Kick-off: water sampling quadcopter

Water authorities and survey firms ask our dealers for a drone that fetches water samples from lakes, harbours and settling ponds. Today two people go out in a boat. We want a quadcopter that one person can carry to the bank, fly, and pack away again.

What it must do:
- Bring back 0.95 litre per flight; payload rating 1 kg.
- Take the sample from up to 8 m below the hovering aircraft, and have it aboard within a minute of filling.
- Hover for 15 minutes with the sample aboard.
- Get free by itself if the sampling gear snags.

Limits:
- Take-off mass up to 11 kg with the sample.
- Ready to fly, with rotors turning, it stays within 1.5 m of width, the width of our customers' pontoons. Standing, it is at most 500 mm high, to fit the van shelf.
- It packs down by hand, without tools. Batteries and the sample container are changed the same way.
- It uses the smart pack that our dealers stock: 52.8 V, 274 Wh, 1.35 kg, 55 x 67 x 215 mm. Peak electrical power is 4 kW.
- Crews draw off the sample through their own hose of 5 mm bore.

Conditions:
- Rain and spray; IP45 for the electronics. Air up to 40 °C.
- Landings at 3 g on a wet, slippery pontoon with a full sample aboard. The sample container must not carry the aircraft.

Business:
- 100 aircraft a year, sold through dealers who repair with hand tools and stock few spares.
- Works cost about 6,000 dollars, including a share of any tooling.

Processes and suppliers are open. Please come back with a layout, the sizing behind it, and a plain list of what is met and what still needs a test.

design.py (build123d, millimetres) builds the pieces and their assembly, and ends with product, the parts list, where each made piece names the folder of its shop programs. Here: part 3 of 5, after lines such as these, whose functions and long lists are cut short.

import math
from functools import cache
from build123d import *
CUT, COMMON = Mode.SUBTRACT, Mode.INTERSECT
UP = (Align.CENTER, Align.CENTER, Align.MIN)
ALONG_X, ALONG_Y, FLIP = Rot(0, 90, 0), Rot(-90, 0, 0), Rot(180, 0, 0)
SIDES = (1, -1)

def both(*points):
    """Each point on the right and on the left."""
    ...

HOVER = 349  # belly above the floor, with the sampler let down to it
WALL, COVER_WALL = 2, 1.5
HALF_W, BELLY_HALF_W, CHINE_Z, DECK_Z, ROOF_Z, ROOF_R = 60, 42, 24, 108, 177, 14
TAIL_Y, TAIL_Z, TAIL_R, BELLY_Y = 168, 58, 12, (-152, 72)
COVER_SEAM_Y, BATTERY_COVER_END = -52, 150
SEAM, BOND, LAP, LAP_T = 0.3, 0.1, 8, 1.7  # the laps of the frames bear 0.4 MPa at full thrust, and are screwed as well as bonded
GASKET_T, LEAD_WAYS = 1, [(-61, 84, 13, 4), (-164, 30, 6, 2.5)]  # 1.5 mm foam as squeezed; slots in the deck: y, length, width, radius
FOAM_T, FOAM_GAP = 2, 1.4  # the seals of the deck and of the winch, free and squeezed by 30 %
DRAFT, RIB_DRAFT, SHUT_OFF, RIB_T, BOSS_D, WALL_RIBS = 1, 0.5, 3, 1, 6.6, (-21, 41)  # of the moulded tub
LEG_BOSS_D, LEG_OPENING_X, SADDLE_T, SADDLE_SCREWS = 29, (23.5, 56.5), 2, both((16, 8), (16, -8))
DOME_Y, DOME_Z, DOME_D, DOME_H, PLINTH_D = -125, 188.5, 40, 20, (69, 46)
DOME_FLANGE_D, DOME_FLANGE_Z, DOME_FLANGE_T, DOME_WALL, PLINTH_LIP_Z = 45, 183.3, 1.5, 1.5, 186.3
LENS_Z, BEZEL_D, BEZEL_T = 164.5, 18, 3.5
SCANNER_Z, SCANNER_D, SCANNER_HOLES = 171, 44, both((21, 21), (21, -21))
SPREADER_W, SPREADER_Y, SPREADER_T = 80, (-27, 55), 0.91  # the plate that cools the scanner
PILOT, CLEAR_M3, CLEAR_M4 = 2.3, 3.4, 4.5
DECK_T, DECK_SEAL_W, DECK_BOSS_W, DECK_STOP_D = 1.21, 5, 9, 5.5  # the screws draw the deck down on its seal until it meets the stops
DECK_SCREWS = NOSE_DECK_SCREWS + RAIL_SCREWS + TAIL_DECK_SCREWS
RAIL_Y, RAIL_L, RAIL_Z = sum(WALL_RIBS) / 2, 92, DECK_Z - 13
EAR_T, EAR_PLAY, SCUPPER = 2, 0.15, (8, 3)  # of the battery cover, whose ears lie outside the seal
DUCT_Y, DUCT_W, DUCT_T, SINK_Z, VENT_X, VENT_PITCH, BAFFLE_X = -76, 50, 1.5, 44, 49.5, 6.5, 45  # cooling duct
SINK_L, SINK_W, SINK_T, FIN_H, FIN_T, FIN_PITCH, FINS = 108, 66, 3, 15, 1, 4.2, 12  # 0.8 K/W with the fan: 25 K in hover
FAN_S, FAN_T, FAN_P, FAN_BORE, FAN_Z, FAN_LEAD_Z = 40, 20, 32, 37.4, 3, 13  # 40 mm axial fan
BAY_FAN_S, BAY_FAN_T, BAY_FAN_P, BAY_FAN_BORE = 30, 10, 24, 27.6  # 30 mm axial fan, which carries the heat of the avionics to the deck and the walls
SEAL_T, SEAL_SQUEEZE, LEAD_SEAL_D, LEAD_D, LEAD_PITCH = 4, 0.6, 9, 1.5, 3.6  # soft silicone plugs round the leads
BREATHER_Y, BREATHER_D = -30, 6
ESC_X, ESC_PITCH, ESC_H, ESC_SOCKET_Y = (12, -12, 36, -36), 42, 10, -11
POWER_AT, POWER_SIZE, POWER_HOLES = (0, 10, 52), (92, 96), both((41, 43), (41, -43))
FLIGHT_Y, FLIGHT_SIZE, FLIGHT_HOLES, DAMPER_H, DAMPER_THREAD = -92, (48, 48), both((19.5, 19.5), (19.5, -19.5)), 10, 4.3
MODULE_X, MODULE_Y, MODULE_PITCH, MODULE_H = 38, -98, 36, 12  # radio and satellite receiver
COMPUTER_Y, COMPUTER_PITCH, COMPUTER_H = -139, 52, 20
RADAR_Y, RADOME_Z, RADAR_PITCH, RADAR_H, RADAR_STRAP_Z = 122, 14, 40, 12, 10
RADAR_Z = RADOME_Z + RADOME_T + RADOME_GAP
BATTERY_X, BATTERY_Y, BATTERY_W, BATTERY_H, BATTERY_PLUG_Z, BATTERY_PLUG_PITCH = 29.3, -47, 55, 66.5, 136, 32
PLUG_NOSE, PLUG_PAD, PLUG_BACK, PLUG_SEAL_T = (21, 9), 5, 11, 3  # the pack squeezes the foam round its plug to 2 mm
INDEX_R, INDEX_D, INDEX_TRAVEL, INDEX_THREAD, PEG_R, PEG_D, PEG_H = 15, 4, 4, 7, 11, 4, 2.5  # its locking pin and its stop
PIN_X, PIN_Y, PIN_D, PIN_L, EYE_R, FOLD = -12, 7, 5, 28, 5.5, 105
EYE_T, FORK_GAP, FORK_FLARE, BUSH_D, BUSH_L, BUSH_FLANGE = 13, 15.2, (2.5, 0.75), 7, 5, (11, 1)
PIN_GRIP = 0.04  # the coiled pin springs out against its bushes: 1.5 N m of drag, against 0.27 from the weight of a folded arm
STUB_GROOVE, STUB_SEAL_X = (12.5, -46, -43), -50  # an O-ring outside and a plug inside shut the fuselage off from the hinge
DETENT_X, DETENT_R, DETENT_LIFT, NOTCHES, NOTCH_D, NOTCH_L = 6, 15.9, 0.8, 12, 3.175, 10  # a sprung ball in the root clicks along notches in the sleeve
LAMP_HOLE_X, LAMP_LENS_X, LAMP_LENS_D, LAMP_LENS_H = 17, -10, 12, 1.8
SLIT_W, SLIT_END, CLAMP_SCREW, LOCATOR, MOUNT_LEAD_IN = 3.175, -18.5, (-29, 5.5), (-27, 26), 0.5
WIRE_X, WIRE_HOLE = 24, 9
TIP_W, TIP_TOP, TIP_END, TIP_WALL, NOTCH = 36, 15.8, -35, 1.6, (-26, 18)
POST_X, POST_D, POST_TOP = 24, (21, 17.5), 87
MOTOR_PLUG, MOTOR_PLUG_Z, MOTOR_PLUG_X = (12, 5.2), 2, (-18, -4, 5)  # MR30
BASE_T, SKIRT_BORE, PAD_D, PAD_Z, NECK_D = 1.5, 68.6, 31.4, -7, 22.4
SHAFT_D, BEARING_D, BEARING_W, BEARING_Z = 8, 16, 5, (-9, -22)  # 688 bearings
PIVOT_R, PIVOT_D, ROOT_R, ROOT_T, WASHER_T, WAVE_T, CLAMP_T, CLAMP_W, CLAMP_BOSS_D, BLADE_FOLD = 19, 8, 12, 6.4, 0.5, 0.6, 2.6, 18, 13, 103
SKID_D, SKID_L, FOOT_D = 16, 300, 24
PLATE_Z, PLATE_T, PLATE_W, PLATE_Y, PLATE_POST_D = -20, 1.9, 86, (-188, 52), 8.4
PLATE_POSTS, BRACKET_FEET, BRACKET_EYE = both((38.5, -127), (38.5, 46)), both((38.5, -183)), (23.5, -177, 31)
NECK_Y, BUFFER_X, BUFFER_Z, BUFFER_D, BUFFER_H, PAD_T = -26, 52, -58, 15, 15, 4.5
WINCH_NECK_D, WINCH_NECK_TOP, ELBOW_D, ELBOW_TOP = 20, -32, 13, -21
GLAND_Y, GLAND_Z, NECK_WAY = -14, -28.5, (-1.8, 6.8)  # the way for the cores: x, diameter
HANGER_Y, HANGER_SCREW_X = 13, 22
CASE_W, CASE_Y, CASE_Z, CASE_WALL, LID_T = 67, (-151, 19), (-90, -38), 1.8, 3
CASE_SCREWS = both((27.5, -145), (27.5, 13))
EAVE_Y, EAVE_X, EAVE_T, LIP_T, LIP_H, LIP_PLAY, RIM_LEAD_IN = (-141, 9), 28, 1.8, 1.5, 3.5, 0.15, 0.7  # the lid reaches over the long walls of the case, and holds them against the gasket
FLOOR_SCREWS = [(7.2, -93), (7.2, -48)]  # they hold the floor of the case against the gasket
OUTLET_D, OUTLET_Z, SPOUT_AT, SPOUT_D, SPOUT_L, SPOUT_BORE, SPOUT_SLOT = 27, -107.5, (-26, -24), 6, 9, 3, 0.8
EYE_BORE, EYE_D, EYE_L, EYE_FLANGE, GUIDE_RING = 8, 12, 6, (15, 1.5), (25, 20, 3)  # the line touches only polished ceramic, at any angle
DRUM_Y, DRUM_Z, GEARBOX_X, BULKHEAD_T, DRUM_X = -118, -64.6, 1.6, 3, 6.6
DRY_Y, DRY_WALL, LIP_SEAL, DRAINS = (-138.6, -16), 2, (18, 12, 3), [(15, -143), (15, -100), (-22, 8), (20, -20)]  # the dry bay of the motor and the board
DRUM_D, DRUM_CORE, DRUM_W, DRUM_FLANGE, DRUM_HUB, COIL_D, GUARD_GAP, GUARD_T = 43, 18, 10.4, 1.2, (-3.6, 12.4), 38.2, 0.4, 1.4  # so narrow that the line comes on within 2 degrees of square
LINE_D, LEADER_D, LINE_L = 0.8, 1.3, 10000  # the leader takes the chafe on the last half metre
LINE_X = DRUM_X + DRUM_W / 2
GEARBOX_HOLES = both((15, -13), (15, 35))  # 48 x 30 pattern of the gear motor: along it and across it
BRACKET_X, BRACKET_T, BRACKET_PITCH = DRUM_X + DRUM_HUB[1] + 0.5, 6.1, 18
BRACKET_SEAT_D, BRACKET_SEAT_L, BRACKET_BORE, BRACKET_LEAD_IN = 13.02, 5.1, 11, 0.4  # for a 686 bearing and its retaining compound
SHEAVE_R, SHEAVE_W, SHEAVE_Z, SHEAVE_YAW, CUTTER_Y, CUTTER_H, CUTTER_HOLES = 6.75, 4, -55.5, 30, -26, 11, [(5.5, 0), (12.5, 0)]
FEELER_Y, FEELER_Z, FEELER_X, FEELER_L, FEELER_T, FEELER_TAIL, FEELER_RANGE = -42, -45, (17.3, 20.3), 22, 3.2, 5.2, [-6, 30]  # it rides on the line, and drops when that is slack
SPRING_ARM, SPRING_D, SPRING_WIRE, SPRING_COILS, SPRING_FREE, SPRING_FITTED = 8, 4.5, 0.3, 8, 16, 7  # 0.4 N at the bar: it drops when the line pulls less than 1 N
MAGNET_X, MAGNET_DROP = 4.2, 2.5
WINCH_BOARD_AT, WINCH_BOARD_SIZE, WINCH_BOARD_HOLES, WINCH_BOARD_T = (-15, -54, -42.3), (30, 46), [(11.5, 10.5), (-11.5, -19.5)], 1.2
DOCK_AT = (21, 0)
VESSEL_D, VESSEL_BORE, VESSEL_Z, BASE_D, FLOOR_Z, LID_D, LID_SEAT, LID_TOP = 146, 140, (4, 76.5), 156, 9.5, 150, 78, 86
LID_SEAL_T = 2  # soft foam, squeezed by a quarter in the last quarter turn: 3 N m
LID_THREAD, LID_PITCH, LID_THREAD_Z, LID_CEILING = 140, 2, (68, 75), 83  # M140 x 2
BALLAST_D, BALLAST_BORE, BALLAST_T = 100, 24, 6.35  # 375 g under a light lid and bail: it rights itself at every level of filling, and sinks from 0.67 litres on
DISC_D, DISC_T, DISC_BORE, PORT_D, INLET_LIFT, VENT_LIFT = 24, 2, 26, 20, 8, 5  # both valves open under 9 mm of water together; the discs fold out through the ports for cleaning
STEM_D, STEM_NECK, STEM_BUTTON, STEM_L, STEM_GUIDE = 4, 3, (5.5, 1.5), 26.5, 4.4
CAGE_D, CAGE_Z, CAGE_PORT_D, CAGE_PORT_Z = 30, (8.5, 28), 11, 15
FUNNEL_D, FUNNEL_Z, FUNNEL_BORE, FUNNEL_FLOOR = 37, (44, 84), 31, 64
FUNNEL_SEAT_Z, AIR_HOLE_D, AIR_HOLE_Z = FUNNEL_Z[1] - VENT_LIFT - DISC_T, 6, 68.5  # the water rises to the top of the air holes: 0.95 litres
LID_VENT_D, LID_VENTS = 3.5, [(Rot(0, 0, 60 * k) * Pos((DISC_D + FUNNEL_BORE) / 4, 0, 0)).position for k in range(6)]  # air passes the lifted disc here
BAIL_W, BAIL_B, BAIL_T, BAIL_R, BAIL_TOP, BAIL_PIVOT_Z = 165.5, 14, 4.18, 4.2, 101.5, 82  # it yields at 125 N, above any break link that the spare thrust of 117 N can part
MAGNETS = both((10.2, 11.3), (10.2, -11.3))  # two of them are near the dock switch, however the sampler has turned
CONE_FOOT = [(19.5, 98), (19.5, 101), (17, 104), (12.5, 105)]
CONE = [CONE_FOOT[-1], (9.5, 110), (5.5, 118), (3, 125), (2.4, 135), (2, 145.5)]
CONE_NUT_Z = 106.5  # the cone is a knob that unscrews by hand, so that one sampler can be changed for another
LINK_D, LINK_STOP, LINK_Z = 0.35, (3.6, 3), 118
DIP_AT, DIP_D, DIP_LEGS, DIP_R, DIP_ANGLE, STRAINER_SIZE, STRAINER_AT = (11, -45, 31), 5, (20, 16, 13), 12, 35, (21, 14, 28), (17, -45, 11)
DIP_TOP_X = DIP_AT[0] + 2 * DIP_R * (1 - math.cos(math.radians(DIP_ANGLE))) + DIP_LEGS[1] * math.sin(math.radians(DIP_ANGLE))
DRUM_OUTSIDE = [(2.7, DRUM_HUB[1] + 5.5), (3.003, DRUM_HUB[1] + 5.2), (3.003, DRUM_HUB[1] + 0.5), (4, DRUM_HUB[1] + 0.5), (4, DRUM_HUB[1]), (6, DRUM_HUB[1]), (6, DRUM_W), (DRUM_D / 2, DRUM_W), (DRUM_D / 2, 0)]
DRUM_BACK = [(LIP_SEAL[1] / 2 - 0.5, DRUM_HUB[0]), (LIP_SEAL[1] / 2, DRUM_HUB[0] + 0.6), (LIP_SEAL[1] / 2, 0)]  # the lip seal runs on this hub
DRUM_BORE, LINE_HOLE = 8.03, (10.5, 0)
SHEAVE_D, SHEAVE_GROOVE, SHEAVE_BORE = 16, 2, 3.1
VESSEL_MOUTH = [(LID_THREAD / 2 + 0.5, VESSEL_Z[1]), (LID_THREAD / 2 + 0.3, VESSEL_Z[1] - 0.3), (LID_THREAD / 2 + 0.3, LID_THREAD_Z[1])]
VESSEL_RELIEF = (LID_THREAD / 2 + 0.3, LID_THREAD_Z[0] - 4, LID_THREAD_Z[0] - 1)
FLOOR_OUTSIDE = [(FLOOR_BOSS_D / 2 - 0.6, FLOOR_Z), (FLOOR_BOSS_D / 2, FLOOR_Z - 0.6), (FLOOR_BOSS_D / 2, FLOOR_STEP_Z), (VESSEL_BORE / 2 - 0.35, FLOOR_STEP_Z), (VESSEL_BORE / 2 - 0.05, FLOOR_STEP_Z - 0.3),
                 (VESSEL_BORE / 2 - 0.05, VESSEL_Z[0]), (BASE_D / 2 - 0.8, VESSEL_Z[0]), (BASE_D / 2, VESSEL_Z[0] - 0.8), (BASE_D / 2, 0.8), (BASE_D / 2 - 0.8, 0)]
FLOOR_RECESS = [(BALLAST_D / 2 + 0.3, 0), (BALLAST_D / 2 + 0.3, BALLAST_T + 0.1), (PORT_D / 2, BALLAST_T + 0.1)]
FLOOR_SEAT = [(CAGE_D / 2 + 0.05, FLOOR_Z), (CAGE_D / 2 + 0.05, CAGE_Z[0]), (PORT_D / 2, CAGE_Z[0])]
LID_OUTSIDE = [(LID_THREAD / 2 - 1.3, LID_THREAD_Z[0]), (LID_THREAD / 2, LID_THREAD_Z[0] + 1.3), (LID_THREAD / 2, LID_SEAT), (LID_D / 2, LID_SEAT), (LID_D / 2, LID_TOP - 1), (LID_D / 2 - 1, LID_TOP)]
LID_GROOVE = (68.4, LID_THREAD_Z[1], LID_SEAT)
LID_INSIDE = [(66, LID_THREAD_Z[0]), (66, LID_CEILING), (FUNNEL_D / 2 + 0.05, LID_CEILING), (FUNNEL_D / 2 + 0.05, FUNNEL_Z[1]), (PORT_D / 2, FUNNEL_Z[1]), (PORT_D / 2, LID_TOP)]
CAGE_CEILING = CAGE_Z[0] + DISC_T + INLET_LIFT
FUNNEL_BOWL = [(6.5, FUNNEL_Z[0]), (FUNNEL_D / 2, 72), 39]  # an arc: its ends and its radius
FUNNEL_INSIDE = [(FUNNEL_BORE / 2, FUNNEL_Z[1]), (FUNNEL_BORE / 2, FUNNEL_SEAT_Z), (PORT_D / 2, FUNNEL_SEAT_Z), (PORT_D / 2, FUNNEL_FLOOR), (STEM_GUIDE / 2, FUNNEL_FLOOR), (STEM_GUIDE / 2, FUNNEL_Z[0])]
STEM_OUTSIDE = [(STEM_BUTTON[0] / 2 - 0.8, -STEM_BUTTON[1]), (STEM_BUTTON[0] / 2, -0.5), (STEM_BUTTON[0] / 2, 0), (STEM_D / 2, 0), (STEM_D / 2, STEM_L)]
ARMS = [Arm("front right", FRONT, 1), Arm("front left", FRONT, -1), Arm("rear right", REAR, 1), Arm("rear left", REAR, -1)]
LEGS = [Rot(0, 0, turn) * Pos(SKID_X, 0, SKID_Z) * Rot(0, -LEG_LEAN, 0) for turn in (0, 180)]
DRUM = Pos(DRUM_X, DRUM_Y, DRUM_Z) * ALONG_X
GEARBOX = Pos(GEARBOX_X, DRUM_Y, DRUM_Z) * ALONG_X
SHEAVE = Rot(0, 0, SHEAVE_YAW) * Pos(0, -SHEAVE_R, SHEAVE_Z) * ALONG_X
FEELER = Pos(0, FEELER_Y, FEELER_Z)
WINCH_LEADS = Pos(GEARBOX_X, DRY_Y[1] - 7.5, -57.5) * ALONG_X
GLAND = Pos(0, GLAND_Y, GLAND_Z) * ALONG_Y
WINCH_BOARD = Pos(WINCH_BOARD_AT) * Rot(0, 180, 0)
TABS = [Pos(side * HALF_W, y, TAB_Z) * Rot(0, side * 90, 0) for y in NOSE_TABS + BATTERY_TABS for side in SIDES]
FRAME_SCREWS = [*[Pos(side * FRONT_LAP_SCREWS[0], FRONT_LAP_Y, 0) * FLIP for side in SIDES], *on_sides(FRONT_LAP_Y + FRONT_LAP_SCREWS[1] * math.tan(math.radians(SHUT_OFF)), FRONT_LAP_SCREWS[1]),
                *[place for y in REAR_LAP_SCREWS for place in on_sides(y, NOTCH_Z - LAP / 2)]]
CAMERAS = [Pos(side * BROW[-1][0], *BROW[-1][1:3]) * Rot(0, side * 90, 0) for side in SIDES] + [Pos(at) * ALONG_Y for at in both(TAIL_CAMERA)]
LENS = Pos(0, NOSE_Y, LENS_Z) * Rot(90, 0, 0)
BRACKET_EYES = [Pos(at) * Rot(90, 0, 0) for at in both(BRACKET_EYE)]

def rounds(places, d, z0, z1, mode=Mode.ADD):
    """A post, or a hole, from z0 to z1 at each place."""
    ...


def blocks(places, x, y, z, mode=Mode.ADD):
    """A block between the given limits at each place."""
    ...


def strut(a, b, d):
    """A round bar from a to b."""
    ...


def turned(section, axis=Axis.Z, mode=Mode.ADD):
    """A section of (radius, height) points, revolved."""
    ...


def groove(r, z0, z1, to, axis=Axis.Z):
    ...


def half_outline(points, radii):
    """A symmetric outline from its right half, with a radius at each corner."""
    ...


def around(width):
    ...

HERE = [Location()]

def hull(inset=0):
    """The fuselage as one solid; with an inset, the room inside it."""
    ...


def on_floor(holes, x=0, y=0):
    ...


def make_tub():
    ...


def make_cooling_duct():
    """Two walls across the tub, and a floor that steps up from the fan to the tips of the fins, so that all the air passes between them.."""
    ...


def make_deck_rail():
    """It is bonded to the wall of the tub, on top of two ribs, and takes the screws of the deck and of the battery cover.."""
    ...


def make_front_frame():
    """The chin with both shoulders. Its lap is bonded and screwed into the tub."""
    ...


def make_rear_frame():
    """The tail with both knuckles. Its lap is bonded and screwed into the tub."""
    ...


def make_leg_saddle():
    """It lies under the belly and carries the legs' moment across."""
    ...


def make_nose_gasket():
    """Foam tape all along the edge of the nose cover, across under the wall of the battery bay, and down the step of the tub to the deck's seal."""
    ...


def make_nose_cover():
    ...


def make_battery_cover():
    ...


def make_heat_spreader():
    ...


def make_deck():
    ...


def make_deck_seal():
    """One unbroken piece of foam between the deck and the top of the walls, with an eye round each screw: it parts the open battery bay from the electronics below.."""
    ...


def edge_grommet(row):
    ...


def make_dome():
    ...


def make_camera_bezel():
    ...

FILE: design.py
def make_nose_bracket():
    (x, y, z), (foot_x, foot_y) = BRACKET_EYE, BRACKET_FEET[0]
    with BuildPart() as bracket:
        rounds(BRACKET_EYES, 7.5, -5, 0)
        blocks(HERE, around(2 * x), (y + 0.5, y + 5), (z - 5.5, z - 2.5))
        blocks(HERE, around(2 * x), (y + 1, y + 5), (z + 0.3, z + 2))
        blocks(HERE, around(2 * foot_x), (foot_y - 5, foot_y + 4), (PLATE_Z, PLATE_Z + 4.5))
        rounds(BRACKET_FEET, 8.5, PLATE_Z, PLATE_Z + 11)
        for side in SIDES:
            strut((side * (x + 1.5), y + 1.5, z - 3.5), (side * (foot_x - 0.5), foot_y, PLATE_Z + 8), 6)
            strut((side * (foot_x - 1), foot_y + 2, PLATE_Z + 7), (side * 32, -156, -9), 4)
        strut((-34, -157, -9.3), (34, -157, -9.3), 5)
        add(hull(), mode=CUT)
        rounds(BRACKET_EYES, 3.2, -6, 1, CUT)
        rounds(BRACKET_EYES, 6.2, 0, 6, CUT)
        rounds(BRACKET_FEET, PILOT, PLATE_Z, PLATE_Z + 9, CUT)
    return bracket.part


def make_damper_hanger():
    top, floor, cups = PLATE_Z - PLATE_T, BUFFER_Z - PAD_T, both((BUFFER_X, 0))
    with BuildPart() as hanger:
        with BuildSketch(Plane.XZ.offset(-HANGER_Y)):
            add(half_outline([(40, top), (BUFFER_X + 5, floor + 6), (BUFFER_X + 5, floor)], (4, 0, 0)))
            add(half_outline([(35, top - 7), (BUFFER_X - 5, floor + 4), (BUFFER_X - 5, floor - 1)], (6, 0, 0)), mode=CUT)
        extrude(amount=3.5, both=True)
        rounds(both((HANGER_SCREW_X, HANGER_Y)), 7.5, top - 11, top)
        blocks(cups, around(9), (0, HANGER_Y), (floor, floor + 6))
        rounds(cups, BUFFER_D + 3.6, floor, BUFFER_Z + 6)
        rounds(cups, BUFFER_D + 0.8, BUFFER_Z, BUFFER_Z + 6, CUT)
        rounds(cups, CLEAR_M4, floor, BUFFER_Z, CUT)
        rounds(both((HANGER_SCREW_X, HANGER_Y)), PILOT, top - 9, top, CUT)
    return hanger.part


# ---- Winch
LID_Z, LID_INSET = CASE_Z[1] - LID_T, CASE_WALL + 0.2
GEARBOX_SCREWS = [Pos(GEARBOX_X + BULKHEAD_T, DRUM_Y + along, DRUM_Z + across) * ALONG_X for across, along in GEARBOX_HOLES]
BRACKET_SCREWS = [(BRACKET_X + BRACKET_T / 2, DRUM_Y + side * BRACKET_PITCH / 2) for side in SIDES]
CUTTER_SCREWS = on_floor(CUTTER_HOLES, LINE_X, CUTTER_Y)
CASE_FLOOR = CASE_Z[0] + CASE_WALL
DRY_SIDE, DRY_FLOOR = CASE_WALL + FOAM_GAP - LIP_PLAY - CASE_W / 2, CASE_FLOOR + FOAM_GAP
SPRING_SEAT = Pos(sum(FEELER_X) / 2, -SPRING_ARM, FEELER_T / 2)  # on the feeler


def case_outline(inset):
    with BuildSketch() as outline:
        add(half_outline([(CASE_W / 2 - 4.5, CASE_Y[0]), (CASE_W / 2, CASE_Y[0] + 4.5), (CASE_W / 2, CASE_Y[1] - 4.5), (CASE_W / 2 - 4.5, CASE_Y[1])], (4, 4, 4, 4)))
        if inset:
            offset(amount=-inset)
    return outline.sketch


def spider_arm():
    """One arched arm, from the neck out to its buffer."""
    reach, seat, top = BUFFER_X * math.sqrt(2), BUFFER_Z + BUFFER_H, CASE_Z[1]
    with BuildPart() as arm:
        with BuildSketch(Plane.XZ):
            with BuildLine():
                ThreePointArc((8, top + 3), (40, top + 13), (reach - 7, seat + PAD_T + 1))
                Polyline((reach - 7, seat + PAD_T + 1), (reach - 7, seat), (reach - 11, seat))
                ThreePointArc((reach - 11, seat), (40, top + 7), (14, top - 1))
                Polyline((14, top - 1), (8, top - 1), (8, top + 3))
            make_face()
        extrude(amount=4.5, both=True)
        blocks(HERE, (18, 40), around(3), (top - 1, top + 8))
        rounds([(reach, 0)], BUFFER_D + 2, seat, seat + PAD_T)
        rounds([(reach, 0)], CLEAR_M4, seat, seat + PAD_T, CUT)
    return arm.part


def dry_bay():
    """Three walls round the motor and the board, with the seats of their seals. The case shuts the side and the floor.."""
    high, outside, thick = (DRY_FLOOR, LID_Z), LIP_SEAL[0], LIP_SEAL[2]
    seal_top = DRUM_X - 0.5 - GEARBOX_X
    blocks(HERE, (GEARBOX_X, GEARBOX_X + DRY_WALL), DRY_Y, high)
    blocks(HERE, (GEARBOX_X, GEARBOX_X + BULKHEAD_T), (DRY_Y[0], DRUM_Y + 42), high)
    blocks([(0, DRY_Y[0]), (0, DRY_Y[1] - DRY_WALL)], (DRY_SIDE, GEARBOX_X), (0, DRY_WALL), high)
    rounds([GEARBOX], outside + 4, 0, seal_top)
    rounds([WINCH_LEADS], LEAD_SEAL_D + 4, 0, SEAL_T)
    rounds(FLOOR_SCREWS, BOSS_D, CASE_FLOOR, CASE_FLOOR + 10)
    blocks([(0, y) for _, y in FLOOR_SCREWS], (GEARBOX_X, FLOOR_SCREWS[0][0]), around(BOSS_D - 1), (DRY_FLOOR, CASE_FLOOR + 10))
    rounds(FLOOR_SCREWS, PILOT, CASE_FLOOR, CASE_FLOOR + 10, CUT)
    rounds([GEARBOX], outside, seal_top - thick, seal_top, CUT)
    rounds([GEARBOX], 14, 0, seal_top, CUT)
    rounds([WINCH_LEADS], LEAD_SEAL_D, 0, SEAL_T, CUT)


def drum_guard():
    """A shroud close round both flanges, so that no loose turn gets over them.."""
    bore, start = DRUM_D + 2 * GUARD_GAP, GEARBOX_X + BULKHEAD_T - DRUM_X
    with BuildPart() as guard:
        rounds([DRUM], bore + 2 * GUARD_T, start, DRUM_W)
        blocks([DRUM], (DRUM_Z - LID_Z, -bore / 2 + 4), around(20), (start, DRUM_W))
        rounds([DRUM], bore, start, DRUM_W, CUT)
        blocks([DRUM], (DRUM_Z - LID_Z, -DRUM_CORE / 2 + 1), (4, bore), (DRUM_FLANGE, DRUM_W - DRUM_FLANGE), CUT)  # the line leaves here
        rounds(GEARBOX_SCREWS, 9.4, 0, 2 * DRUM_W, CUT)
        rounds([DRUM * SET_SCREW], 5, 0, bore, CUT)  # for the key, and to drain
    return guard.part


def sheave_block():
    """Two cheeks, and a keeper between them that holds the line in its groove.."""
    lid = SHEAVE_Z - LID_Z
    with BuildPart() as block:
        blocks([SHEAVE], (lid, 0), (-3, SHEAVE_D / 2 + 2.3), around(SHEAVE_W + 4))
        rounds([SHEAVE], SHEAVE_D + 0.6, *around(SHEAVE_W + 0.6), CUT)
        blocks([SHEAVE * Pos(0, 0, side * (SHEAVE_W / 2 + 1.8)) for side in SIDES], (lid, 4.5), around(9), around(3))
        rounds([SHEAVE], 3.1, -8, 8, CUT)
    return block.part


def eaves():
    """Each roofs the seam, and its lip takes the push of the gasket from the wall.."""
    edge, wall, top = CASE_W / 2 - LID_INSET, CASE_W / 2 + LIP_PLAY, CASE_Z[1]
    under, over, tip = top + SEAM, top + SEAM + EAVE_T, top - LIP_H
    with BuildPart() as pair:
        with BuildSketch(Plane.XZ.offset(-EAVE_Y[0])):
            Polygon((EAVE_X, top), (edge, top), (edge, under), (wall, under), (wall, tip + 1), (wall + RIM_LEAD_IN, tip), (wall + LIP_T, tip), (wall + LIP_T, under + 0.5), (wall, over), (EAVE_X, over), align=None)
            mirror(about=Plane.YZ)
        extrude(amount=EAVE_Y[1] - EAVE_Y[0], dir=(0, 1, 0))
    return pair.part


def make_winch_head():
    """The lid of the winch, with its neck and arms above and the walls that carry the drive below."""
    board_screws = [WINCH_BOARD * Pos(x, y, 0) for x, y in WINCH_BOARD_HOLES]
    with BuildPart() as head:
        extrude(Pos(0, 0, LID_Z) * case_outline(LID_INSET), amount=LID_T, dir=(0, 0, 1))
        add(eaves())
        blocks(HERE, (-CASE_W / 2, DRY_SIDE), DRY_Y, (LID_Z, CASE_Z[1] + SEAM), CUT)  # room for the gasket
        rounds([(0, NECK_Y)], WINCH_NECK_D, LID_Z, WINCH_NECK_TOP)
        rounds([(0, NECK_Y)], ELBOW_D, LID_Z, ELBOW_TOP)
        rounds([GLAND], ELBOW_D - 1, NECK_Y - GLAND_Y, 0)
        with Locations((0, NECK_Y)), PolarLocations(0, 4, 45):
            add(spider_arm())
        dry_bay()
        add([drum_guard(), sheave_block()])
        rounds([FEELER * SPRING_SEAT], SPRING_D + 3.4, SPRING_FITTED - 2, SPRING_FITTED + 1.5)
        rounds([FEELER * SPRING_SEAT], SPRING_D + 0.8, 0, SPRING_FITTED, CUT)  # pocket for the feeler's spring
        rounds(board_screws, 6, -7, 0)
        blocks([(x, FEELER_Y) for x in (FEELER_X[0] - 2.8, FEELER_X[1] + 0.3)], (0, 2.5), around(6), (FEELER_Z - 3, LID_Z))
        rounds([FEELER * ALONG_X], 2.1, FEELER_X[0] - 3, FEELER_X[1] + 3, CUT)
        with Locations(*GEARBOX_SCREWS):
            CounterSinkHole(CLEAR_M4 / 2, 4.5, BULKHEAD_T, 90)
        rounds([(NECK_WAY[0], NECK_Y)], NECK_WAY[1], LID_Z, GLAND_Z + 4, CUT)  # the cores come in here
        rounds([GLAND], NECK_WAY[1] - 0.4, NECK_Y - GLAND_Y, 0, CUT)
        rounds([GLAND], 8.15, -5.5, 0, CUT)
        rounds(CASE_SCREWS + BRACKET_SCREWS + CUTTER_SCREWS, 3.2, LID_Z, CASE_Z[1], CUT)
        rounds(board_screws, 1.7, -6, 0, CUT)
    return head.part


def make_winch_gasket():
    """One loop of foam tape, along the lid and round the edges of the three walls."""
    side, floor = DRY_SIDE - FOAM_T, DRY_FLOOR - FOAM_T
    with BuildPart() as gasket:
        blocks(HERE, (side, GEARBOX_X + DRY_WALL), DRY_Y, (floor, LID_Z + DRY_WALL))
        fillet(gasket.edges().filter_by(Axis.Y).sort_by_distance((side, DRUM_Y, floor))[0], 1.2)
        blocks(HERE, (DRY_SIDE, CASE_W), DRY_Y, (DRY_FLOOR, 0), CUT)
        blocks(HERE, (side, GEARBOX_X), (DRY_Y[0] + DRY_WALL, DRY_Y[1] - DRY_WALL), (floor, LID_Z), CUT)
    return gasket.part


def make_line_feeler():
    """A spring presses its bar on the line, and it carries a magnet past the Hall sensor on the board.."""
    bar, cup = [Pos(0, -FEELER_L, 0) * ALONG_X], [Pos(0, -FEELER_L, -MAGNET_DROP) * ALONG_X]
    with BuildPart() as feeler:
        blocks(HERE, FEELER_X, (-FEELER_L, FEELER_TAIL), around(FEELER_T))
        rounds([ALONG_X], FEELER_T + 2, *FEELER_X)
        rounds(bar, FEELER_T, MAGNET_X + 3.5, FEELER_X[1])
        rounds([SPRING_SEAT], SPRING_D + 1, -FEELER_T, 0)
        rounds([SPRING_SEAT], SPRING_D - 2 * SPRING_WIRE - 0.5, 0, 2)
        rounds(cup, 8, MAGNET_X, MAGNET_X + 4)
        rounds(cup, 6.2, MAGNET_X, MAGNET_X + 3, CUT)
        rounds([ALONG_X], 2.3, *FEELER_X, CUT)
    return feeler.part


def make_feeler_spring():
    return ring(SPRING_D, SPRING_D - 2 * SPRING_WIRE, SPRING_FITTED)


def make_winch_case():
    low, high = CASE_Z
    eye, ring_seat, ring_top = EYE_D / 2 + BOND, GUIDE_RING[0] / 2 + BOND, OUTLET_Z + GUIDE_RING[2]
    with BuildPart() as case:
        extrude(Pos(0, 0, low) * case_outline(0), amount=high - low, dir=(0, 0, 1))
        chamfer(case.faces().sort_by(Axis.Z)[0].edges(), 1.2)
        extrude(Pos(0, 0, low + CASE_WALL) * case_outline(CASE_WALL), amount=high - low, dir=(0, 0, 1), mode=CUT)
        chamfer(case.faces().sort_by(Axis.Z)[-1].inner_wires()[0].edges(), RIM_LEAD_IN)  # it rides over the gasket
        rounds([Pos(0, CASE_Y[0], high + 80 - 2.6) * ALONG_Y], 160, -1, CASE_WALL + 1, CUT)  # scallop in the front wall
        rounds(CASE_SCREWS, 7, LID_Z - 11, LID_Z)
        blocks([(x + math.copysign(2.5, x), y - math.copysign(1, y)) for x, y in CASE_SCREWS], around(4), around(4), (LID_Z - 11, LID_Z))
        rounds(CASE_SCREWS, PILOT, LID_Z - 9, LID_Z, CUT)
        rounds(HERE, OUTLET_D, OUTLET_Z, low + 1)
        turned([(0, OUTLET_Z), (ring_seat, OUTLET_Z), (ring_seat, ring_top), (ring_seat - 1.5, ring_top), (eye, CASE_FLOOR + EYE_FLANGE[1] - EYE_L), (eye, CASE_FLOOR), (0, CASE_FLOOR)], mode=CUT)  # seats of the guide ring and the eye
        rounds([SPOUT_AT], SPOUT_D, low - SPOUT_L, CASE_FLOOR + SPOUT_SLOT + 1.2)  # it drains the dry bay, under a hood that stops spray
        rounds([SPOUT_AT], SPOUT_BORE, low - SPOUT_L, CASE_FLOOR + SPOUT_SLOT, CUT)
        blocks([SPOUT_AT], around(SPOUT_BORE), around(SPOUT_D), (CASE_FLOOR, CASE_FLOOR + SPOUT_SLOT), CUT)
        rounds(FLOOR_SCREWS, 3.2, low, CASE_FLOOR, CUT)
        rounds([DOCK_AT], 3, low, low + CASE_WALL, CUT)
        rounds(DRAINS, 4, low, low + CASE_WALL, CUT)  # of the wet bay
    return case.part


BRACKET_HOLES = [(BRACKET_T / 2, side * BRACKET_PITCH / 2, LID_Z - DRUM_Z) for side in SIDES]


def drum_bracket_outline():
    return Plane.YZ * half_outline([(10, -10), (14, LID_Z - DRUM_Z)], (8, 0))


def make_drum_bracket():
    with BuildPart() as bracket:
        extrude(drum_bracket_outline(), amount=BRACKET_T, dir=(1, 0, 0))
        rounds([ALONG_X], BRACKET_SEAT_D, 0, BRACKET_SEAT_L, CUT)
        chamfer(bracket.faces().sort_by(Axis.X)[0].inner_wires()[0].edges(), BRACKET_LEAD_IN)  # it slips over the bearing on the drum
        rounds([ALONG_X], BRACKET_BORE, 0, BRACKET_T, CUT)
        rounds(BRACKET_HOLES, 3, -7, 0, CUT)
        rounds(BRACKET_HOLES, 2.5, -9, 0, CUT)
    return bracket.part


SET_SCREW = Pos(0, 0, DRUM_W / 2) * ALONG_X


def make_drum():
    with BuildPart() as drum:
        turned([*DRUM_OUTSIDE, *reversed(DRUM_BACK), (DRUM_BORE / 2, DRUM_HUB[0]), (DRUM_BORE / 2, DRUM_W), (0, DRUM_W), (0, DRUM_OUTSIDE[0][1])])
        groove(DRUM_CORE / 2, DRUM_FLANGE, DRUM_W - DRUM_FLANGE, DRUM_D)
        rounds([SET_SCREW], 4, 0, DRUM_CORE, CUT)
        rounds([LINE_HOLE], 1.5, DRUM_W - DRUM_FLANGE, DRUM_W, CUT)  # the line is knotted through
    return drum.part


def make_sheave():
    with BuildPart() as sheave:
        add(Pos(0, 0, -SHEAVE_W / 2) * ring(SHEAVE_D, SHEAVE_BORE, SHEAVE_W))
        groove(SHEAVE_R - LEADER_D / 2, *around(SHEAVE_GROOVE), SHEAVE_D)
    return sheave.part


# ---- Sampler
BAIL_PIVOTS = [Pos(0, 0, BAIL_PIVOT_Z) * Rot(0, side * 90, 0) for side in SIDES]
BAIL_PIN_L, BAIL_EYE, BAIL_SPACER_L = 14, 4.8, 3


def make_vessel():
    thread = [(LID_THREAD / 2, LID_THREAD_Z[1]), (LID_THREAD / 2, VESSEL_RELIEF[2]), (VESSEL_BORE / 2, VESSEL_RELIEF[2]), (VESSEL_BORE / 2, VESSEL_Z[0])]
    with BuildPart() as vessel:
        turned([(VESSEL_D / 2, VESSEL_Z[0]), (VESSEL_D / 2, VESSEL_Z[1]), *VESSEL_MOUTH, *thread])
        groove(*VESSEL_RELIEF, 60)
    return vessel.part


def make_vessel_base():
    with BuildPart() as base:
        turned([*FLOOR_OUTSIDE, *FLOOR_RECESS, *reversed(FLOOR_SEAT)])
    return base.part


def make_vessel_lid():
    with BuildPart() as lid:
        turned([*LID_OUTSIDE, *reversed(LID_INSIDE)])
        groove(*LID_GROOVE, LID_D)
        rounds(BAIL_PIVOTS, 4.1, BAIL_W / 2 - BAIL_PIN_L, LID_D, CUT)
        rounds([(DIP_TOP_X, DIP_AT[1])], DIP_D + 0.1, LID_CEILING, LID_TOP, CUT)
        rounds(LID_VENTS, LID_VENT_D, LID_CEILING, LID_TOP, CUT)
    return lid.part


def make_lid_seal():
    return ring(VESSEL_D, LID_THREAD + 0.6, LID_SEAL_T)


def make_inlet_cage():
    with BuildPart() as cage:
        turned([(CAGE_D / 2, CAGE_Z[0]), (CAGE_D / 2, CAGE_Z[1]), (STEM_GUIDE / 2, CAGE_Z[1]), (STEM_GUIDE / 2, CAGE_CEILING), (DISC_BORE / 2, CAGE_CEILING), (DISC_BORE / 2, CAGE_Z[0])])
        rounds([Pos(0, 0, CAGE_PORT_Z) * way for way in (ALONG_X, ALONG_Y)], CAGE_PORT_D, -CAGE_D, CAGE_D, CUT)
    return cage.part


def make_vent_funnel():
    with BuildPart() as funnel:
        with BuildSketch(Plane.XZ):
            with BuildLine():
                RadiusArc(FUNNEL_BOWL[0], FUNNEL_BOWL[1], -FUNNEL_BOWL[2])
                Polyline(FUNNEL_BOWL[1], (FUNNEL_D / 2, FUNNEL_Z[1]), *FUNNEL_INSIDE, FUNNEL_BOWL[0])
            make_face()
        revolve(axis=Axis.Z)
        rounds([Pos(0, 0, AIR_HOLE_Z) * ALONG_Y], AIR_HOLE_D, -FUNNEL_D, FUNNEL_D, CUT)
    return funnel.part


def make_valve_disc():
    return ring(DISC_D, STEM_NECK - 0.2, DISC_T)


def make_valve_stem():
    """The disc is buttoned on, and the stem keeps it square to its seat.."""
    with BuildPart() as stem:
        turned([(0, STEM_OUTSIDE[0][1]), *STEM_OUTSIDE, (0, STEM_L)])
        groove(STEM_NECK / 2, 0, DISC_T, STEM_D)
    return stem.part


def make_ballast_ring():
    return ring(BALLAST_D, BALLAST_BORE, BALLAST_T)

def make_bail():
    half, low = BAIL_W / 2, BAIL_PIVOT_Z - BAIL_B
    with BuildPart() as bail:
        with BuildSketch(Plane.XZ):
            add(half_outline([(half, low), (half, BAIL_TOP)], (0, BAIL_R + BAIL_T)))
            add(half_outline([(half - BAIL_T, low), (half - BAIL_T, BAIL_TOP - BAIL_T)], (0, BAIL_R)), mode=CUT)
        extrude(amount=BAIL_B / 2, both=True)
        with BuildSketch(Plane.YZ):
            SlotCenterPoint((0, BAIL_TOP), (0, BAIL_PIVOT_Z), BAIL_B)
        extrude(amount=BAIL_W, both=True, mode=COMMON)
        rounds(BAIL_PIVOTS, BAIL_EYE, 0, BAIL_W, CUT)
        rounds(HERE, 5, BAIL_TOP - BAIL_T, BAIL_TOP, CUT)
    return bail.part


def make_cone_foot():
    low, high = CONE_FOOT[0][1], CONE_FOOT[-1][1]
    with BuildPart() as foot:
        turned([(2.65, low), *CONE_FOOT, (2.65, high)])
        blocks(HERE, around(50), around(BAIL_B + 0.7), (low, BAIL_TOP), CUT)
        rounds(MAGNETS, 6.2, low, low + 3, CUT)
    return foot.part


def make_line_cone():
    low, top = CONE[0][1], CONE[-1][1]
    with BuildPart() as cone:
        with BuildSketch(Plane.XZ):
            with BuildLine():
                Polyline(CONE[-1], (1, top), (1, LINK_Z), (2.7, LINK_Z), (2.7, low), CONE[0])  # the stop of the break link lies over the screw
                Spline(*CONE[:4])
                Polyline(*CONE[3:])
            make_face()
        revolve(axis=Axis.Z)
        with BuildSketch(Plane.XY.offset(CONE_NUT_Z)):  # the nut slides in from behind
            RegularPolygon(4.1, 6, major_radius=False, rotation=90)
            Rectangle(8.2, CONE[0][0], align=(Align.CENTER, Align.MIN))
        extrude(amount=6.4, mode=CUT)
    return cone.part


def make_dip_tube():
    with BuildPart() as tube:
        with BuildLine(Plane.XZ) as path:
            leg = Line((0, 0), (0, DIP_LEGS[0]))
            for turn, length in ((-DIP_ANGLE, DIP_LEGS[1]), (DIP_ANGLE, DIP_LEGS[2])):
                bend = JernArc(leg @ 1, leg % 1, DIP_R, turn)
                leg = Line(bend @ 1, bend @ 1 + (bend % 1) * length)
        with BuildSketch():
            Circle(DIP_D / 2)
            Circle(DIP_D / 2 - 0.5, mode=CUT)
        sweep(path=path.line)
    return tube.part


def make_strainer():
    w, d, h = STRAINER_SIZE
    inlet = [(DIP_AT[0] - STRAINER_AT[0], 0)]
    with BuildPart() as strainer:
        Box(w, d, h, align=UP)
        fillet(strainer.edges(), 1.5)
        blocks(HERE, around(w - 3), around(d - 3), (0, DIP_AT[2] - STRAINER_AT[2] - 2), CUT)
        blocks([(x, 0, 12) for x in (-5, 0, 5)], around(2), around(d), around(5), CUT)
        rounds(inlet, DIP_D + 0.2, DIP_AT[2] - STRAINER_AT[2], h, CUT)
        rounds(inlet, DIP_D - 1, 1, h, CUT)
    return strainer.part


# ---- Standard parts and bought units
@cache
def ring(outside, inside, high):
    with BuildPart() as piece:
        rounds(HERE, outside, 0, high)
        rounds(HERE, inside, 0, high, CUT)
    return piece.part


def o_ring(bore, cord):
    with BuildPart() as seal:
        Torus((bore + cord) / 2, cord / 2)
    return seal.part


def dowel(d, length):
    with BuildPart() as pin:
        rounds(HERE, d, 0, length)
        chamfer(pin.edges().filter_by(GeomType.CIRCLE), d / 10)
    return pin.part


def screw(d, length, head, key, key_deep):
    """head: its section, from the shank up to the top; key: the socket across flats."""
    with BuildPart() as piece:
        turned([(0, -length), (0.38 * d, -length), (d / 2, 0.12 * d - length), *head, (0, head[-1][1])])
        with BuildSketch(Plane.XY.offset(head[-1][1])):
            RegularPolygon(key / 2, 6, major_radius=False)
        extrude(amount=-key_deep, mode=CUT)
    return piece.part


def cap_screw(d, length):  # ISO 4762
    r, key = {3: (2.75, 2.5), 4: (3.5, 3)}[d]
    return screw(d, length, [(d / 2, 0), (r, 0), (r, 0.9 * d), (r - 0.1 * d, d)], key, 0.55 * d)


def button_screw(d, length):  # ISO 7380
    return screw(d, length, [(d / 2, 0), (0.95 * d, 0), (0.95 * d, 0.08 * d), (0.86 * d, 0.22 * d), (0.42 * d, 0.55 * d)], {3: 2, 4: 2.5, 5: 3}[d], 0.35 * d)


def sunk_screw(length):  # ISO 10642, M4
    return screw(4, length, [(2, -2.48), (4.48, 0)], 2.5, 1.7)


def set_screw(length):  # ISO 4026, M4
    return screw(4, length, [(2, 0)], 2, 2.3)


def shoulder_screw():  # 5 x 10, M4
    return screw(4, 8, [(2, 0), (2.5, 0), (2.5, 10), (4.5, 10), (4.5, 14)], 2.5, 2)


def tapping_screw(d, length):
    with BuildPart() as piece:
        turned([(0, -length), (0.1 * d, -length), (d / 2, 0.8 * d - length), (d / 2, 0), (0.95 * d, 0), (0.95 * d, 0.48 * d), (0.62 * d, 0.83 * d), (0, 0.83 * d)])
        blocks([Rot(0, 0, turn) for turn in (0, 90)], around(d), around(0.22 * d), (0.4 * d, d), CUT)
    return piece.part


def nut(d, flats, high, collar=0):
    with BuildPart() as piece:
        with BuildSketch():
            RegularPolygon(flats / 2, 6, major_radius=False)
        extrude(amount=high)
        if collar:
            rounds(HERE, 0.92 * flats, high, high + collar)
        rounds(HERE, d, 0, high + collar, CUT)
    return piece.part


def insert(d, length):
    with BuildPart() as piece:
        rounds(HERE, d + 1, -length, 0)
        rounds(HERE, d, -length, 0, CUT)
    return piece.part


def make_hinge_bush():  # 5 x 7 x 5, with a flange
    flange, t = BUSH_FLANGE
    with BuildPart() as bush:
        turned([((PIN_D - PIN_GRIP) / 2, t), (flange / 2, t), (flange / 2, 0), (BUSH_D / 2, 0), (BUSH_D / 2, t + 0.5 - BUSH_L), (BUSH_D / 2 - 0.3, t - BUSH_L), ((PIN_D - PIN_GRIP) / 2, t - BUSH_L)])
    return bush.part


def make_hinge_pin():
    with BuildPart() as pin:
        add(dowel(PIN_D, PIN_L))
        rounds(HERE, PIN_D / 2, 0, PIN_L, CUT)
    return pin.part


def make_detent_body():  # ball plunger M4 x 9
    with BuildPart() as body:
        turned([(0, -9), (1.7, -9), (2, -8.7), (2, -0.3), (1.7, 0), (1.3, 0), (1.3, -5.5), (0, -5.5)])
        blocks(HERE, around(4), around(0.6), (-9, -8.3), CUT)
    return body.part


def make_detent_ball():
    with BuildPart() as ball, Locations((0, 0, DETENT_LIFT - 1.25)):
        Sphere(1.25)
    return ball.part


def make_index_body():  # mini index plunger, M8 x 0.75
    with BuildPart() as body:
        add(nut(8, 10, 3))
        rounds(HERE, 8, -INDEX_THREAD, 3)
        rounds(HERE, INDEX_D + 0.06, -INDEX_THREAD, 3, CUT)
    return body.part


def make_index_pin():
    tip, r = -INDEX_THREAD - INDEX_TRAVEL, INDEX_D / 2
    with BuildPart() as pin:
        turned([(0, tip), (r - 0.3, tip), (r, tip + 0.3), (r, 3), (5.5, 3), (5.5, 6), (8, 9), (8, 11), (6.5, 12.5), (0, 12.5)])
    return pin.part


def make_wave_washer():  # 8 x 14 x 0.15, with three waves, as fitted
    thick = 0.15
    wave = (WAVE_T - thick) / 2
    rims = [Edge.make_spline([(Rot(0, 0, turn) * Pos(r, 0, wave + wave * math.cos(math.radians(3 * turn)))).position for turn in range(0, 360, 10)], periodic=True) for r in (PIVOT_D / 2 + 0.1, 7)]
    with BuildPart() as washer:
        extrude(Face.make_surface_from_curves(*rims), amount=thick, dir=(0, 0, 1))
    return washer.part


def make_motor_socket():
    back, face, _ = MOTOR_PLUG_X
    with BuildPart() as socket:
        blocks(HERE, around(MOTOR_PLUG[0]), around(MOTOR_PLUG[1]), (back, face))
        blocks(HERE, around(MOTOR_PLUG[0] - 1.6), around(MOTOR_PLUG[1] - 1.6), (face - 5, face), CUT)
    return socket.part


def make_motor_plug():
    _, face, front = MOTOR_PLUG_X
    with BuildPart() as plug:
        blocks(HERE, around(MOTOR_PLUG[0]), around(MOTOR_PLUG[1]), (face, front))
        blocks(HERE, around(MOTOR_PLUG[0] - 1.56), around(MOTOR_PLUG[1] - 1.56), (face - 5, face))
    return plug.part


def make_lamp_lens():
    r = LAMP_LENS_D / 2
    with BuildPart() as lens:
        with BuildSketch(Plane.XZ):
            with BuildLine():
                Polyline((0, LAMP_LENS_H), (0, 0), (r, 0), (r, LAMP_LENS_H / 2))
                TangentArc((0, LAMP_LENS_H), (r, LAMP_LENS_H / 2), tangent=(1, 0))
            make_face()
        revolve(axis=Axis.Z)
    return lens.part


def make_grommet():  # for a 9 mm hole in 1.5 mm
    with BuildPart() as grommet:
        turned([(3.1, 1.2), (6, 1.2), (6, 0), (WIRE_HOLE / 2, 0), (WIRE_HOLE / 2, -BASE_T), (5.3, -BASE_T), (WIRE_HOLE / 2, -BASE_T - 1.5), (3.1, -BASE_T - 1.5)])
    return grommet.part


def tapped_both_ends(d, high, thread, deep):
    with BuildPart() as buffer:
        rounds(HERE, d, 0, high)
        rounds([(0, 0, 0), (0, 0, high - deep)], thread, 0, deep, CUT)
    return buffer.part


def make_battery():
    long = TAIL_Y - BATTERY_Y
    with BuildPart() as pack:
        section = half_outline([(BATTERY_W / 2 - 7.5, 0), (BATTERY_W / 2 - 7.5, 4), (BATTERY_W / 2, 4), (BATTERY_W / 2, BATTERY_H)], (0, 0, 1, 12))
        extrude(Plane.XZ * section, amount=long + 1, dir=(0, 1, 0))
        extrude(half_outline([(BATTERY_W / 2 + 0.5, -1), (BATTERY_W / 2 + 0.5, long)], (0, 9)), amount=2 * BATTERY_H, both=True, mode=COMMON)
        socket = Pos(0, 0, BATTERY_PLUG_Z - DECK_Z) * ALONG_Y  # its blades float by 0.5 each way, and its mouth is flared
        blocks([socket], around(PLUG_NOSE[0] + 1), around(PLUG_NOSE[1] + 1), (0, 10), CUT)
        with BuildSketch(socket):
            Rectangle(PLUG_NOSE[0] + 3, PLUG_NOSE[1] + 3)
        extrude(amount=2, taper=30, mode=CUT)
        blocks([(0, long - 10, BATTERY_H)], around(28), around(9), (-7, 0), CUT)  # finger grip
    return pack.part


LEAD_PLUG = Pos(0, -7, PLUG_BACK / 2) * ALONG_Y  # in the underside of a battery plug


def make_battery_plug():
    tip = COVER_SEAM_Y - PLUG_PAD - BATTERY_Y - 9
    with BuildPart() as plug:
        blocks(HERE, around(PLUG_NOSE[0]), around(PLUG_NOSE[1]), (tip, 0))
        chamfer(plug.faces().sort_by(Axis.Z)[0].edges(), 1.2)
        blocks(both((6.5, 0), (1.3, 0)), around(1), around(5.5), (tip, tip + 8), CUT)  # the contacts lie deep in these slots: two for power, two for data
        blocks(HERE, around(22), around(14), (0, PLUG_BACK))
        blocks(HERE, around(40), around(14), (0, 2.5))
        blocks([LEAD_PLUG], around(14), around(6.6), (0, 6), CUT)
        rounds(both((BATTERY_PLUG_PITCH / 2, 0)), 3.2, 0, 2.5, CUT)
    return plug.part


def make_battery_lead_plug():  # XT60
    with BuildPart() as plug:
        blocks(HERE, around(16), around(8), (-8, 0))
        blocks(HERE, around(14.04), around(6.64), (0, 6))
    return plug.part


def fan(side, thick, pitch, bore, hole):
    hub = 0.27 * side
    with BuildPart() as unit:
        with BuildSketch():
            RectangleRounded(side, side, 3)
            Circle(bore / 2, mode=CUT)
            with GridLocations(pitch, pitch, 2, 2):
                Circle(hole / 2, mode=CUT)
        extrude(amount=thick)
        rounds(HERE, 2 * hub, 0.5, thick)
        blocks([Rot(0, 0, 90 + 120 * k) for k in range(3)], (hub - 1.5, bore / 2 + 0.6), around(3), (thick - 1.6, thick))
        blocks([Rot(0, 0, 360 * k / 7) * Pos(0, 0, thick / 2 - 0.7) * Rot(38, 0, 0) for k in range(7)], (hub - 1.5, bore / 2 - 1.1), around(0.24 * side), around(0.8))
    return unit.part


def breather_patch():  # it evens out the pressure in the sealed bays
    with BuildPart() as patch:
        rounds(HERE, 2 * BREATHER_D, 0, 0.3)
    return patch.part


def make_duct_wall_seal():  # as squeezed
    with BuildPart() as seal:
        blocks(HERE, around(SINK_L + 5.6), around(DUCT_T), (-GASKET_T, 0))
    return seal.part


def make_duct_seal():  # as squeezed
    with BuildPart() as seal:
        blocks(HERE, (0, 2.9), around(DUCT_W + DUCT_T), (0, SINK_T))
    return seal.part


def make_speed_controller():
    with BuildPart() as unit:
        blocks(HERE, around(21), around(ESC_PITCH + 8), (0, 2))
        blocks(HERE, around(21), around(ESC_PITCH - 8), (2, ESC_H))
        blocks([(0, ESC_SOCKET_Y)], around(MOTOR_PLUG[0]), around(MOTOR_PLUG[1]), (ESC_H, ESC_H + 4))  # socket for the phase leads
        rounds([(0, side * ESC_PITCH / 2) for side in SIDES], 3.2, 0, 2, CUT)
    return unit.part


def module(size, holes):
    """A cased unit with M3 holes in its underside."""
    with BuildPart() as unit:
        Box(*size, align=UP)
        fillet(unit.edges().filter_by(Axis.Z), 2)
        rounds(holes, 3, 0, 6, CUT)
    return unit.part


MODULE_HOLES = [(0, side * MODULE_PITCH / 2) for side in SIDES]
COMPUTER_HOLES = both((COMPUTER_PITCH / 2, 0))


def make_laser_scanner():
    with BuildPart() as scanner:
        rounds(HERE, SCANNER_D, -22, DOME_FLANGE_Z - SCANNER_Z)
        with BuildSketch():
            RectangleRounded(50, 50, 4)
            with Locations(*SCANNER_HOLES):
                Circle(1.6, mode=CUT)
        extrude(amount=-2)
        rounds(HERE, 26, 0, 29)
    return scanner.part


def make_radar():
    with BuildPart() as radar:
        blocks(HERE, around(28), around(28), (0, RADAR_H))
        blocks(HERE, around(47), around(9), (RADAR_STRAP_Z, RADAR_H))
        rounds(both((RADAR_PITCH / 2, 0)), 3.2, RADAR_STRAP_Z, RADAR_H, CUT)
    return radar.part


def make_nose_camera():
    with BuildPart() as camera:
        turned([(0, -16), (7, -16), (7, -4), (6, -4), (6, BEZEL_T), (4.5, BEZEL_T + 1), (2.5, BEZEL_T + 1.7), (0, BEZEL_T + 2)])
    return camera.part


def make_vision_camera():
    with BuildPart() as camera:
        turned([(0, -15), (6.5, -15), (6.5, -8), (5.5, -8), (5.5, -1), (3.5, -0.3), (0, 0)])
    return camera.part


def make_link_antenna():
    with BuildPart() as antenna:
        blocks(HERE, around(0.8), around(POST_D[1] - 2 * TIP_WALL - 0.1), (-42, 0))
    return antenna.part


def make_winch_socket():  # M8 x 1 inside, M10 x 0.75 outside
    with BuildPart() as socket:
        turned([(0, -11), (4, -11), (4, -WALL - 2), (6.5, -WALL - 2), (6.5, -WALL), (5, -WALL), (5, 6), (4, 6), (4, -1), (0, -1)])
    return socket.part


WINCH_CABLE = Pos(0, 0, 18.5) * ALONG_Y  # out of the angled plug


def make_winch_plug():
    with BuildPart() as plug:
        turned([(0, -0.5), (4, -0.5), (4, 6), (5, 6), (5, 10.5), (6.25, 11.5), (6.25, 23.5), (5, 24.75), (0, 24.75)])
        with Locations(WINCH_CABLE):
            Cone(5, 3.2, 24, align=UP)
    return plug.part


def make_winch_gland():  # M8
    with BuildPart() as gland:
        add(nut(8, 11, 3))
        turned([(2.1, -5), (4, -5), (4, 3), (5.3, 3), (5.3, 10), (3.5, 13), (2.1, 13)])
    return gland.part


def make_gear_motor():  # worm gear motor 58 x 40, with its encoder
    can = [Pos(0, 0, -16.5) * ALONG_Y]
    with BuildPart() as motor:
        blocks(HERE, around(40), (-18, 40), (-33, 0))
        fillet(motor.edges().filter_by(Axis.Z), 3)
        rounds(HERE, 13, 0, 1)
        rounds(can, 31.5, 40, 92)
        rounds(can, 26, 92, 99.5)
        rounds(HERE, 8.1, -33, 1, CUT)
        rounds(GEARBOX_HOLES, 4, -6, 0, CUT)
    return motor.part


def make_gear_motor_shaft():
    with BuildPart() as shaft:
        rounds(HERE, 8, -33, 15)
        chamfer(shaft.edges().filter_by(GeomType.CIRCLE), 0.4)
        blocks(HERE, (3, 5), around(8), (3, 15), CUT)
    return shaft.part


def make_line_cutter():
    with BuildPart() as cutter:
        blocks(HERE, (-4, 16), around(12), (-CUTTER_H, 0))
        rounds([Pos(0, 0, SHEAVE_Z + SHEAVE_R - LID_Z) * ALONG_Y], 3.6, -6, 6, CUT)
        rounds(CUTTER_HOLES, 3, -6, 0, CUT)
    return cutter.part


def make_dock_switch():
    with BuildPart() as switch:
        blocks(HERE, (-7, 8), around(12), (-11, 0))
        blocks(HERE, (-7, -1), around(12), (-15, 0))
        fillet(switch.edges().filter_by(Axis.Y).group_by(Axis.X)[-1].sort_by(Axis.Z)[0], 2)
    return switch.part


def make_line_eye():  # flanged eyelet
    (flange, t), bore, low = EYE_FLANGE, EYE_BORE / 2, EYE_FLANGE[1] - EYE_L
    with BuildPart() as eye:
        with BuildSketch(Plane.XZ) as section:
            Polygon((bore, low), (EYE_D / 2, low), (EYE_D / 2, 0), (flange / 2, 0), (flange / 2, t), (bore, t), align=None)
            fillet(section.vertices().group_by(Axis.X)[0], 1.8)
        revolve(axis=Axis.Z)
    return eye.part


def make_guide_ring():  # the cone docks in it
    outside, inside, high = GUIDE_RING
    with BuildPart() as guide:
        with BuildSketch(Plane.XZ) as section:
            Polygon((inside / 2, 0), (outside / 2, 0), (outside / 2, high), (inside / 2, high), align=None)
            fillet(section.vertices().group_by(Axis.X)[0], 1.4)
        revolve(axis=Axis.Z)
    return guide.part


def make_break_link():  # the leader is tied to its loop
    with BuildPart() as link:
        rounds(HERE, LINK_STOP[0], LINK_Z - LINK_STOP[1], LINK_Z)
        rounds(HERE, LINK_D, LINK_Z, CONE[-1][1])
    return link.part


def make_tube_cap():
    with BuildPart() as cap:
        rounds(HERE, DIP_D + 2, 0, 6.5)
        rounds(HERE, DIP_D, 0, 5, CUT)
    return cap.part


# ---- Where the plugs sit on the boards
POWER_PLUGS = {"right battery": (24, -40), "left battery": (-24, -40), **{arm.name: (x, -27) for arm, x in zip(ARMS, ESC_X)}, "winch": (8, 43), "radar": (18.7, 43), "computer": (27, 43),
               "front left lamp": (5, 30), "front right lamp": (13, 30), "fan": (21.5, 30), "bay fan": (31, 30), "radio": (40, 30), "flight": (36, 17)}
FLIGHT_PLUGS = {"power": (7.5, 20), "motors": (-7.5, 20), "radio": (-20, 7), "debug": (-20, -7), "receiver": (20, -6), "radar": (20, 8), "computer": (0, -20), "right battery": (9.5, -20), "left battery": (-9.5, -20)}
WINCH_PLUGS = {"supply": (-7.4, 18.5), "motor": (6.7, 18.5), "cutter": (7, -13.5), "dock": (7, -3)}
XT60_PITCH, XT30_PITCH = 7.2, 5

AIRCRAFT = Pos(0, 0, HOVER)


def on(place, piece):
    """A copy of the piece at a place on the aircraft."""
    return AIRCRAFT * place * piece


def each(places, piece):
    return [on(place, piece) for place in places]


def at(points, z=0, turn=Location()):
    return [Pos(x, y, z) * turn for x, y, *_ in map(tuple, points)]


if __name__ == "__main__":
    FRONTS, REARS = ARMS[:2], ARMS[2:]
    TIPS, ROTORS, PIVOTS = [arm.tip for arm in ARMS], [arm.rotor for arm in ARMS], [pivot for arm in ARMS for pivot in arm.pivots]
    BEARINGS = [tip * Pos(0, 0, z) for tip in TIPS for z in BEARING_Z]
    PINS = [arm.hinge * Pos(PIN_X, PIN_Y, 0) for arm in ARMS]
    PLUGS = [Pos(side * BATTERY_X, COVER_SEAM_Y - PLUG_PAD, BATTERY_PLUG_Z) * Rot(90, 0, 0) for side in SIDES]
    POWER, FLIGHT, SINK = Pos(POWER_AT), Pos(0, FLIGHT_Y, DECK_Z + DAMPER_H), Pos(0, DUCT_Y, SINK_Z)
    MODULES, COMPUTER = [Pos(side * MODULE_X, MODULE_Y, DECK_Z) for side in SIDES], Pos(0, COMPUTER_Y, DECK_Z - DECK_T) * Rot(0, 180, 0)
    SCANNER, RADAR = Pos(0, DOME_Y, SCANNER_Z), Pos(0, RADAR_Y, RADAR_Z)
    LOCATORS = [tip * Pos(LOCATOR[0], side * TIP_W / 2, LOCATOR[1]) * Rot(-side * 90, 0, 0) for tip in TIPS for side in SIDES]
    FEET = [leg * Rot(-side * 90, 0, 0) * Pos(0, 0, SKID_L / 2 + 2) for leg in LEGS for side in SIDES]
    BAY_FAN = Pos(0, FLIGHT_Y, DECK_Z - DECK_T - BAY_FAN_T)
    TUBE_ENDS = [arm.tube * Plane.YZ.offset(arm.reach).location for arm in ARMS]
    STUB_SEALS = [arm.socket * Plane.YZ.offset(STUB_SEAL_X).location for arm in ARMS]
    tapping, short_m3, short_m4 = tapping_screw(2.9, 9.5), button_screw(3, 5), button_screw(4, 8)

    assembly = Compound(children=[
        on(Pos(), make_tub()),  # Tub-1
        on(Pos(), make_front_frame()),  # Front frame-1
        on(Pos(), make_rear_frame()),  # Rear frame-1
        *each(FRAME_SCREWS, tapping),  # Frame screw
        *each([Pos(0, RAIL_Y, 0) * Rot(0, 0, turn) * Pos(0, -RAIL_Y, 0) for turn in (0, 180)], make_deck_rail()),  # Deck rail
        on(Pos(), make_leg_saddle()),  # Leg saddle-1
        *each(at(SADDLE_SCREWS, WALL), tapping),  # Saddle screw
        on(Pos(), make_cooling_duct()),  # Cooling duct-1
        on(Pos(0, BREATHER_Y, WALL), breather_patch()),  # Breather patch-1
        on(Pos(), make_nose_cover()),  # Nose cover-1
        on(Pos(), make_battery_cover()),  # Battery cover-1
        *each([tab * Pos(0, 0, -WALL - SEAM) for tab in TABS[:6]] + TABS[6:], insert(3, 4)),  # Cover insert
        *each(TABS[:4], button_screw(3, 6)),  # Cover screw
        *each([tab * Pos(0, 0, EAR_PLAY + EAR_T) for tab in TABS[4:]], button_screw(3, 8)),  # Ear screw
        on(Pos(0, 0, DECK_Z - DECK_T), make_deck()),  # Deck-1
        on(Pos(0, 0, DECK_Z - DECK_T - FOAM_T), make_deck_seal()),  # Deck seal-1
        on(Pos(0, 0, DECK_Z - DECK_T), edge_grommet(LEAD_WAYS[0])),  # Main edge grommet-1
        on(Pos(0, 0, DECK_Z - DECK_T), edge_grommet(LEAD_WAYS[1])),  # Nose edge grommet-1
        on(Pos(), make_nose_gasket()),  # Nose gasket-1
        *each(at(DECK_SCREWS, DECK_Z), tapping),  # Deck screw
        on(Pos(0, DOME_Y, DOME_FLANGE_Z), make_dome()),  # Dome-1
        on(Pos(0, DOME_Y, (DOME_FLANGE_Z + DOME_FLANGE_T + PLINTH_LIP_Z) / 2), o_ring(41, 2)),  # Dome seal-1
        on(SCANNER, make_laser_scanner()),  # Laser scanner-1
        on(SCANNER * Pos(0, 0, -2 - SPREADER_T), make_heat_spreader()),  # Heat spreader-1
        *each([SCANNER * place for place in at(SCANNER_HOLES, -2 - SPREADER_T, FLIP)], tapping),  # Scanner screw
        on(LENS, make_nose_camera()),  # Nose camera-1
        on(LENS, make_camera_bezel()),  # Camera bezel-1
        *each(CAMERAS, make_vision_camera()),  # Vision camera
        on(RADAR, make_radar()),  # Radar-1
        *each([RADAR * place for place in at(both((RADAR_PITCH / 2, 0)), RADAR_H)], tapping),  # Radar screw
        on(Pos(0, DUCT_Y, FAN_Z), fan(FAN_S, FAN_T, FAN_P, FAN_BORE, 3.5)),  # Fan-1
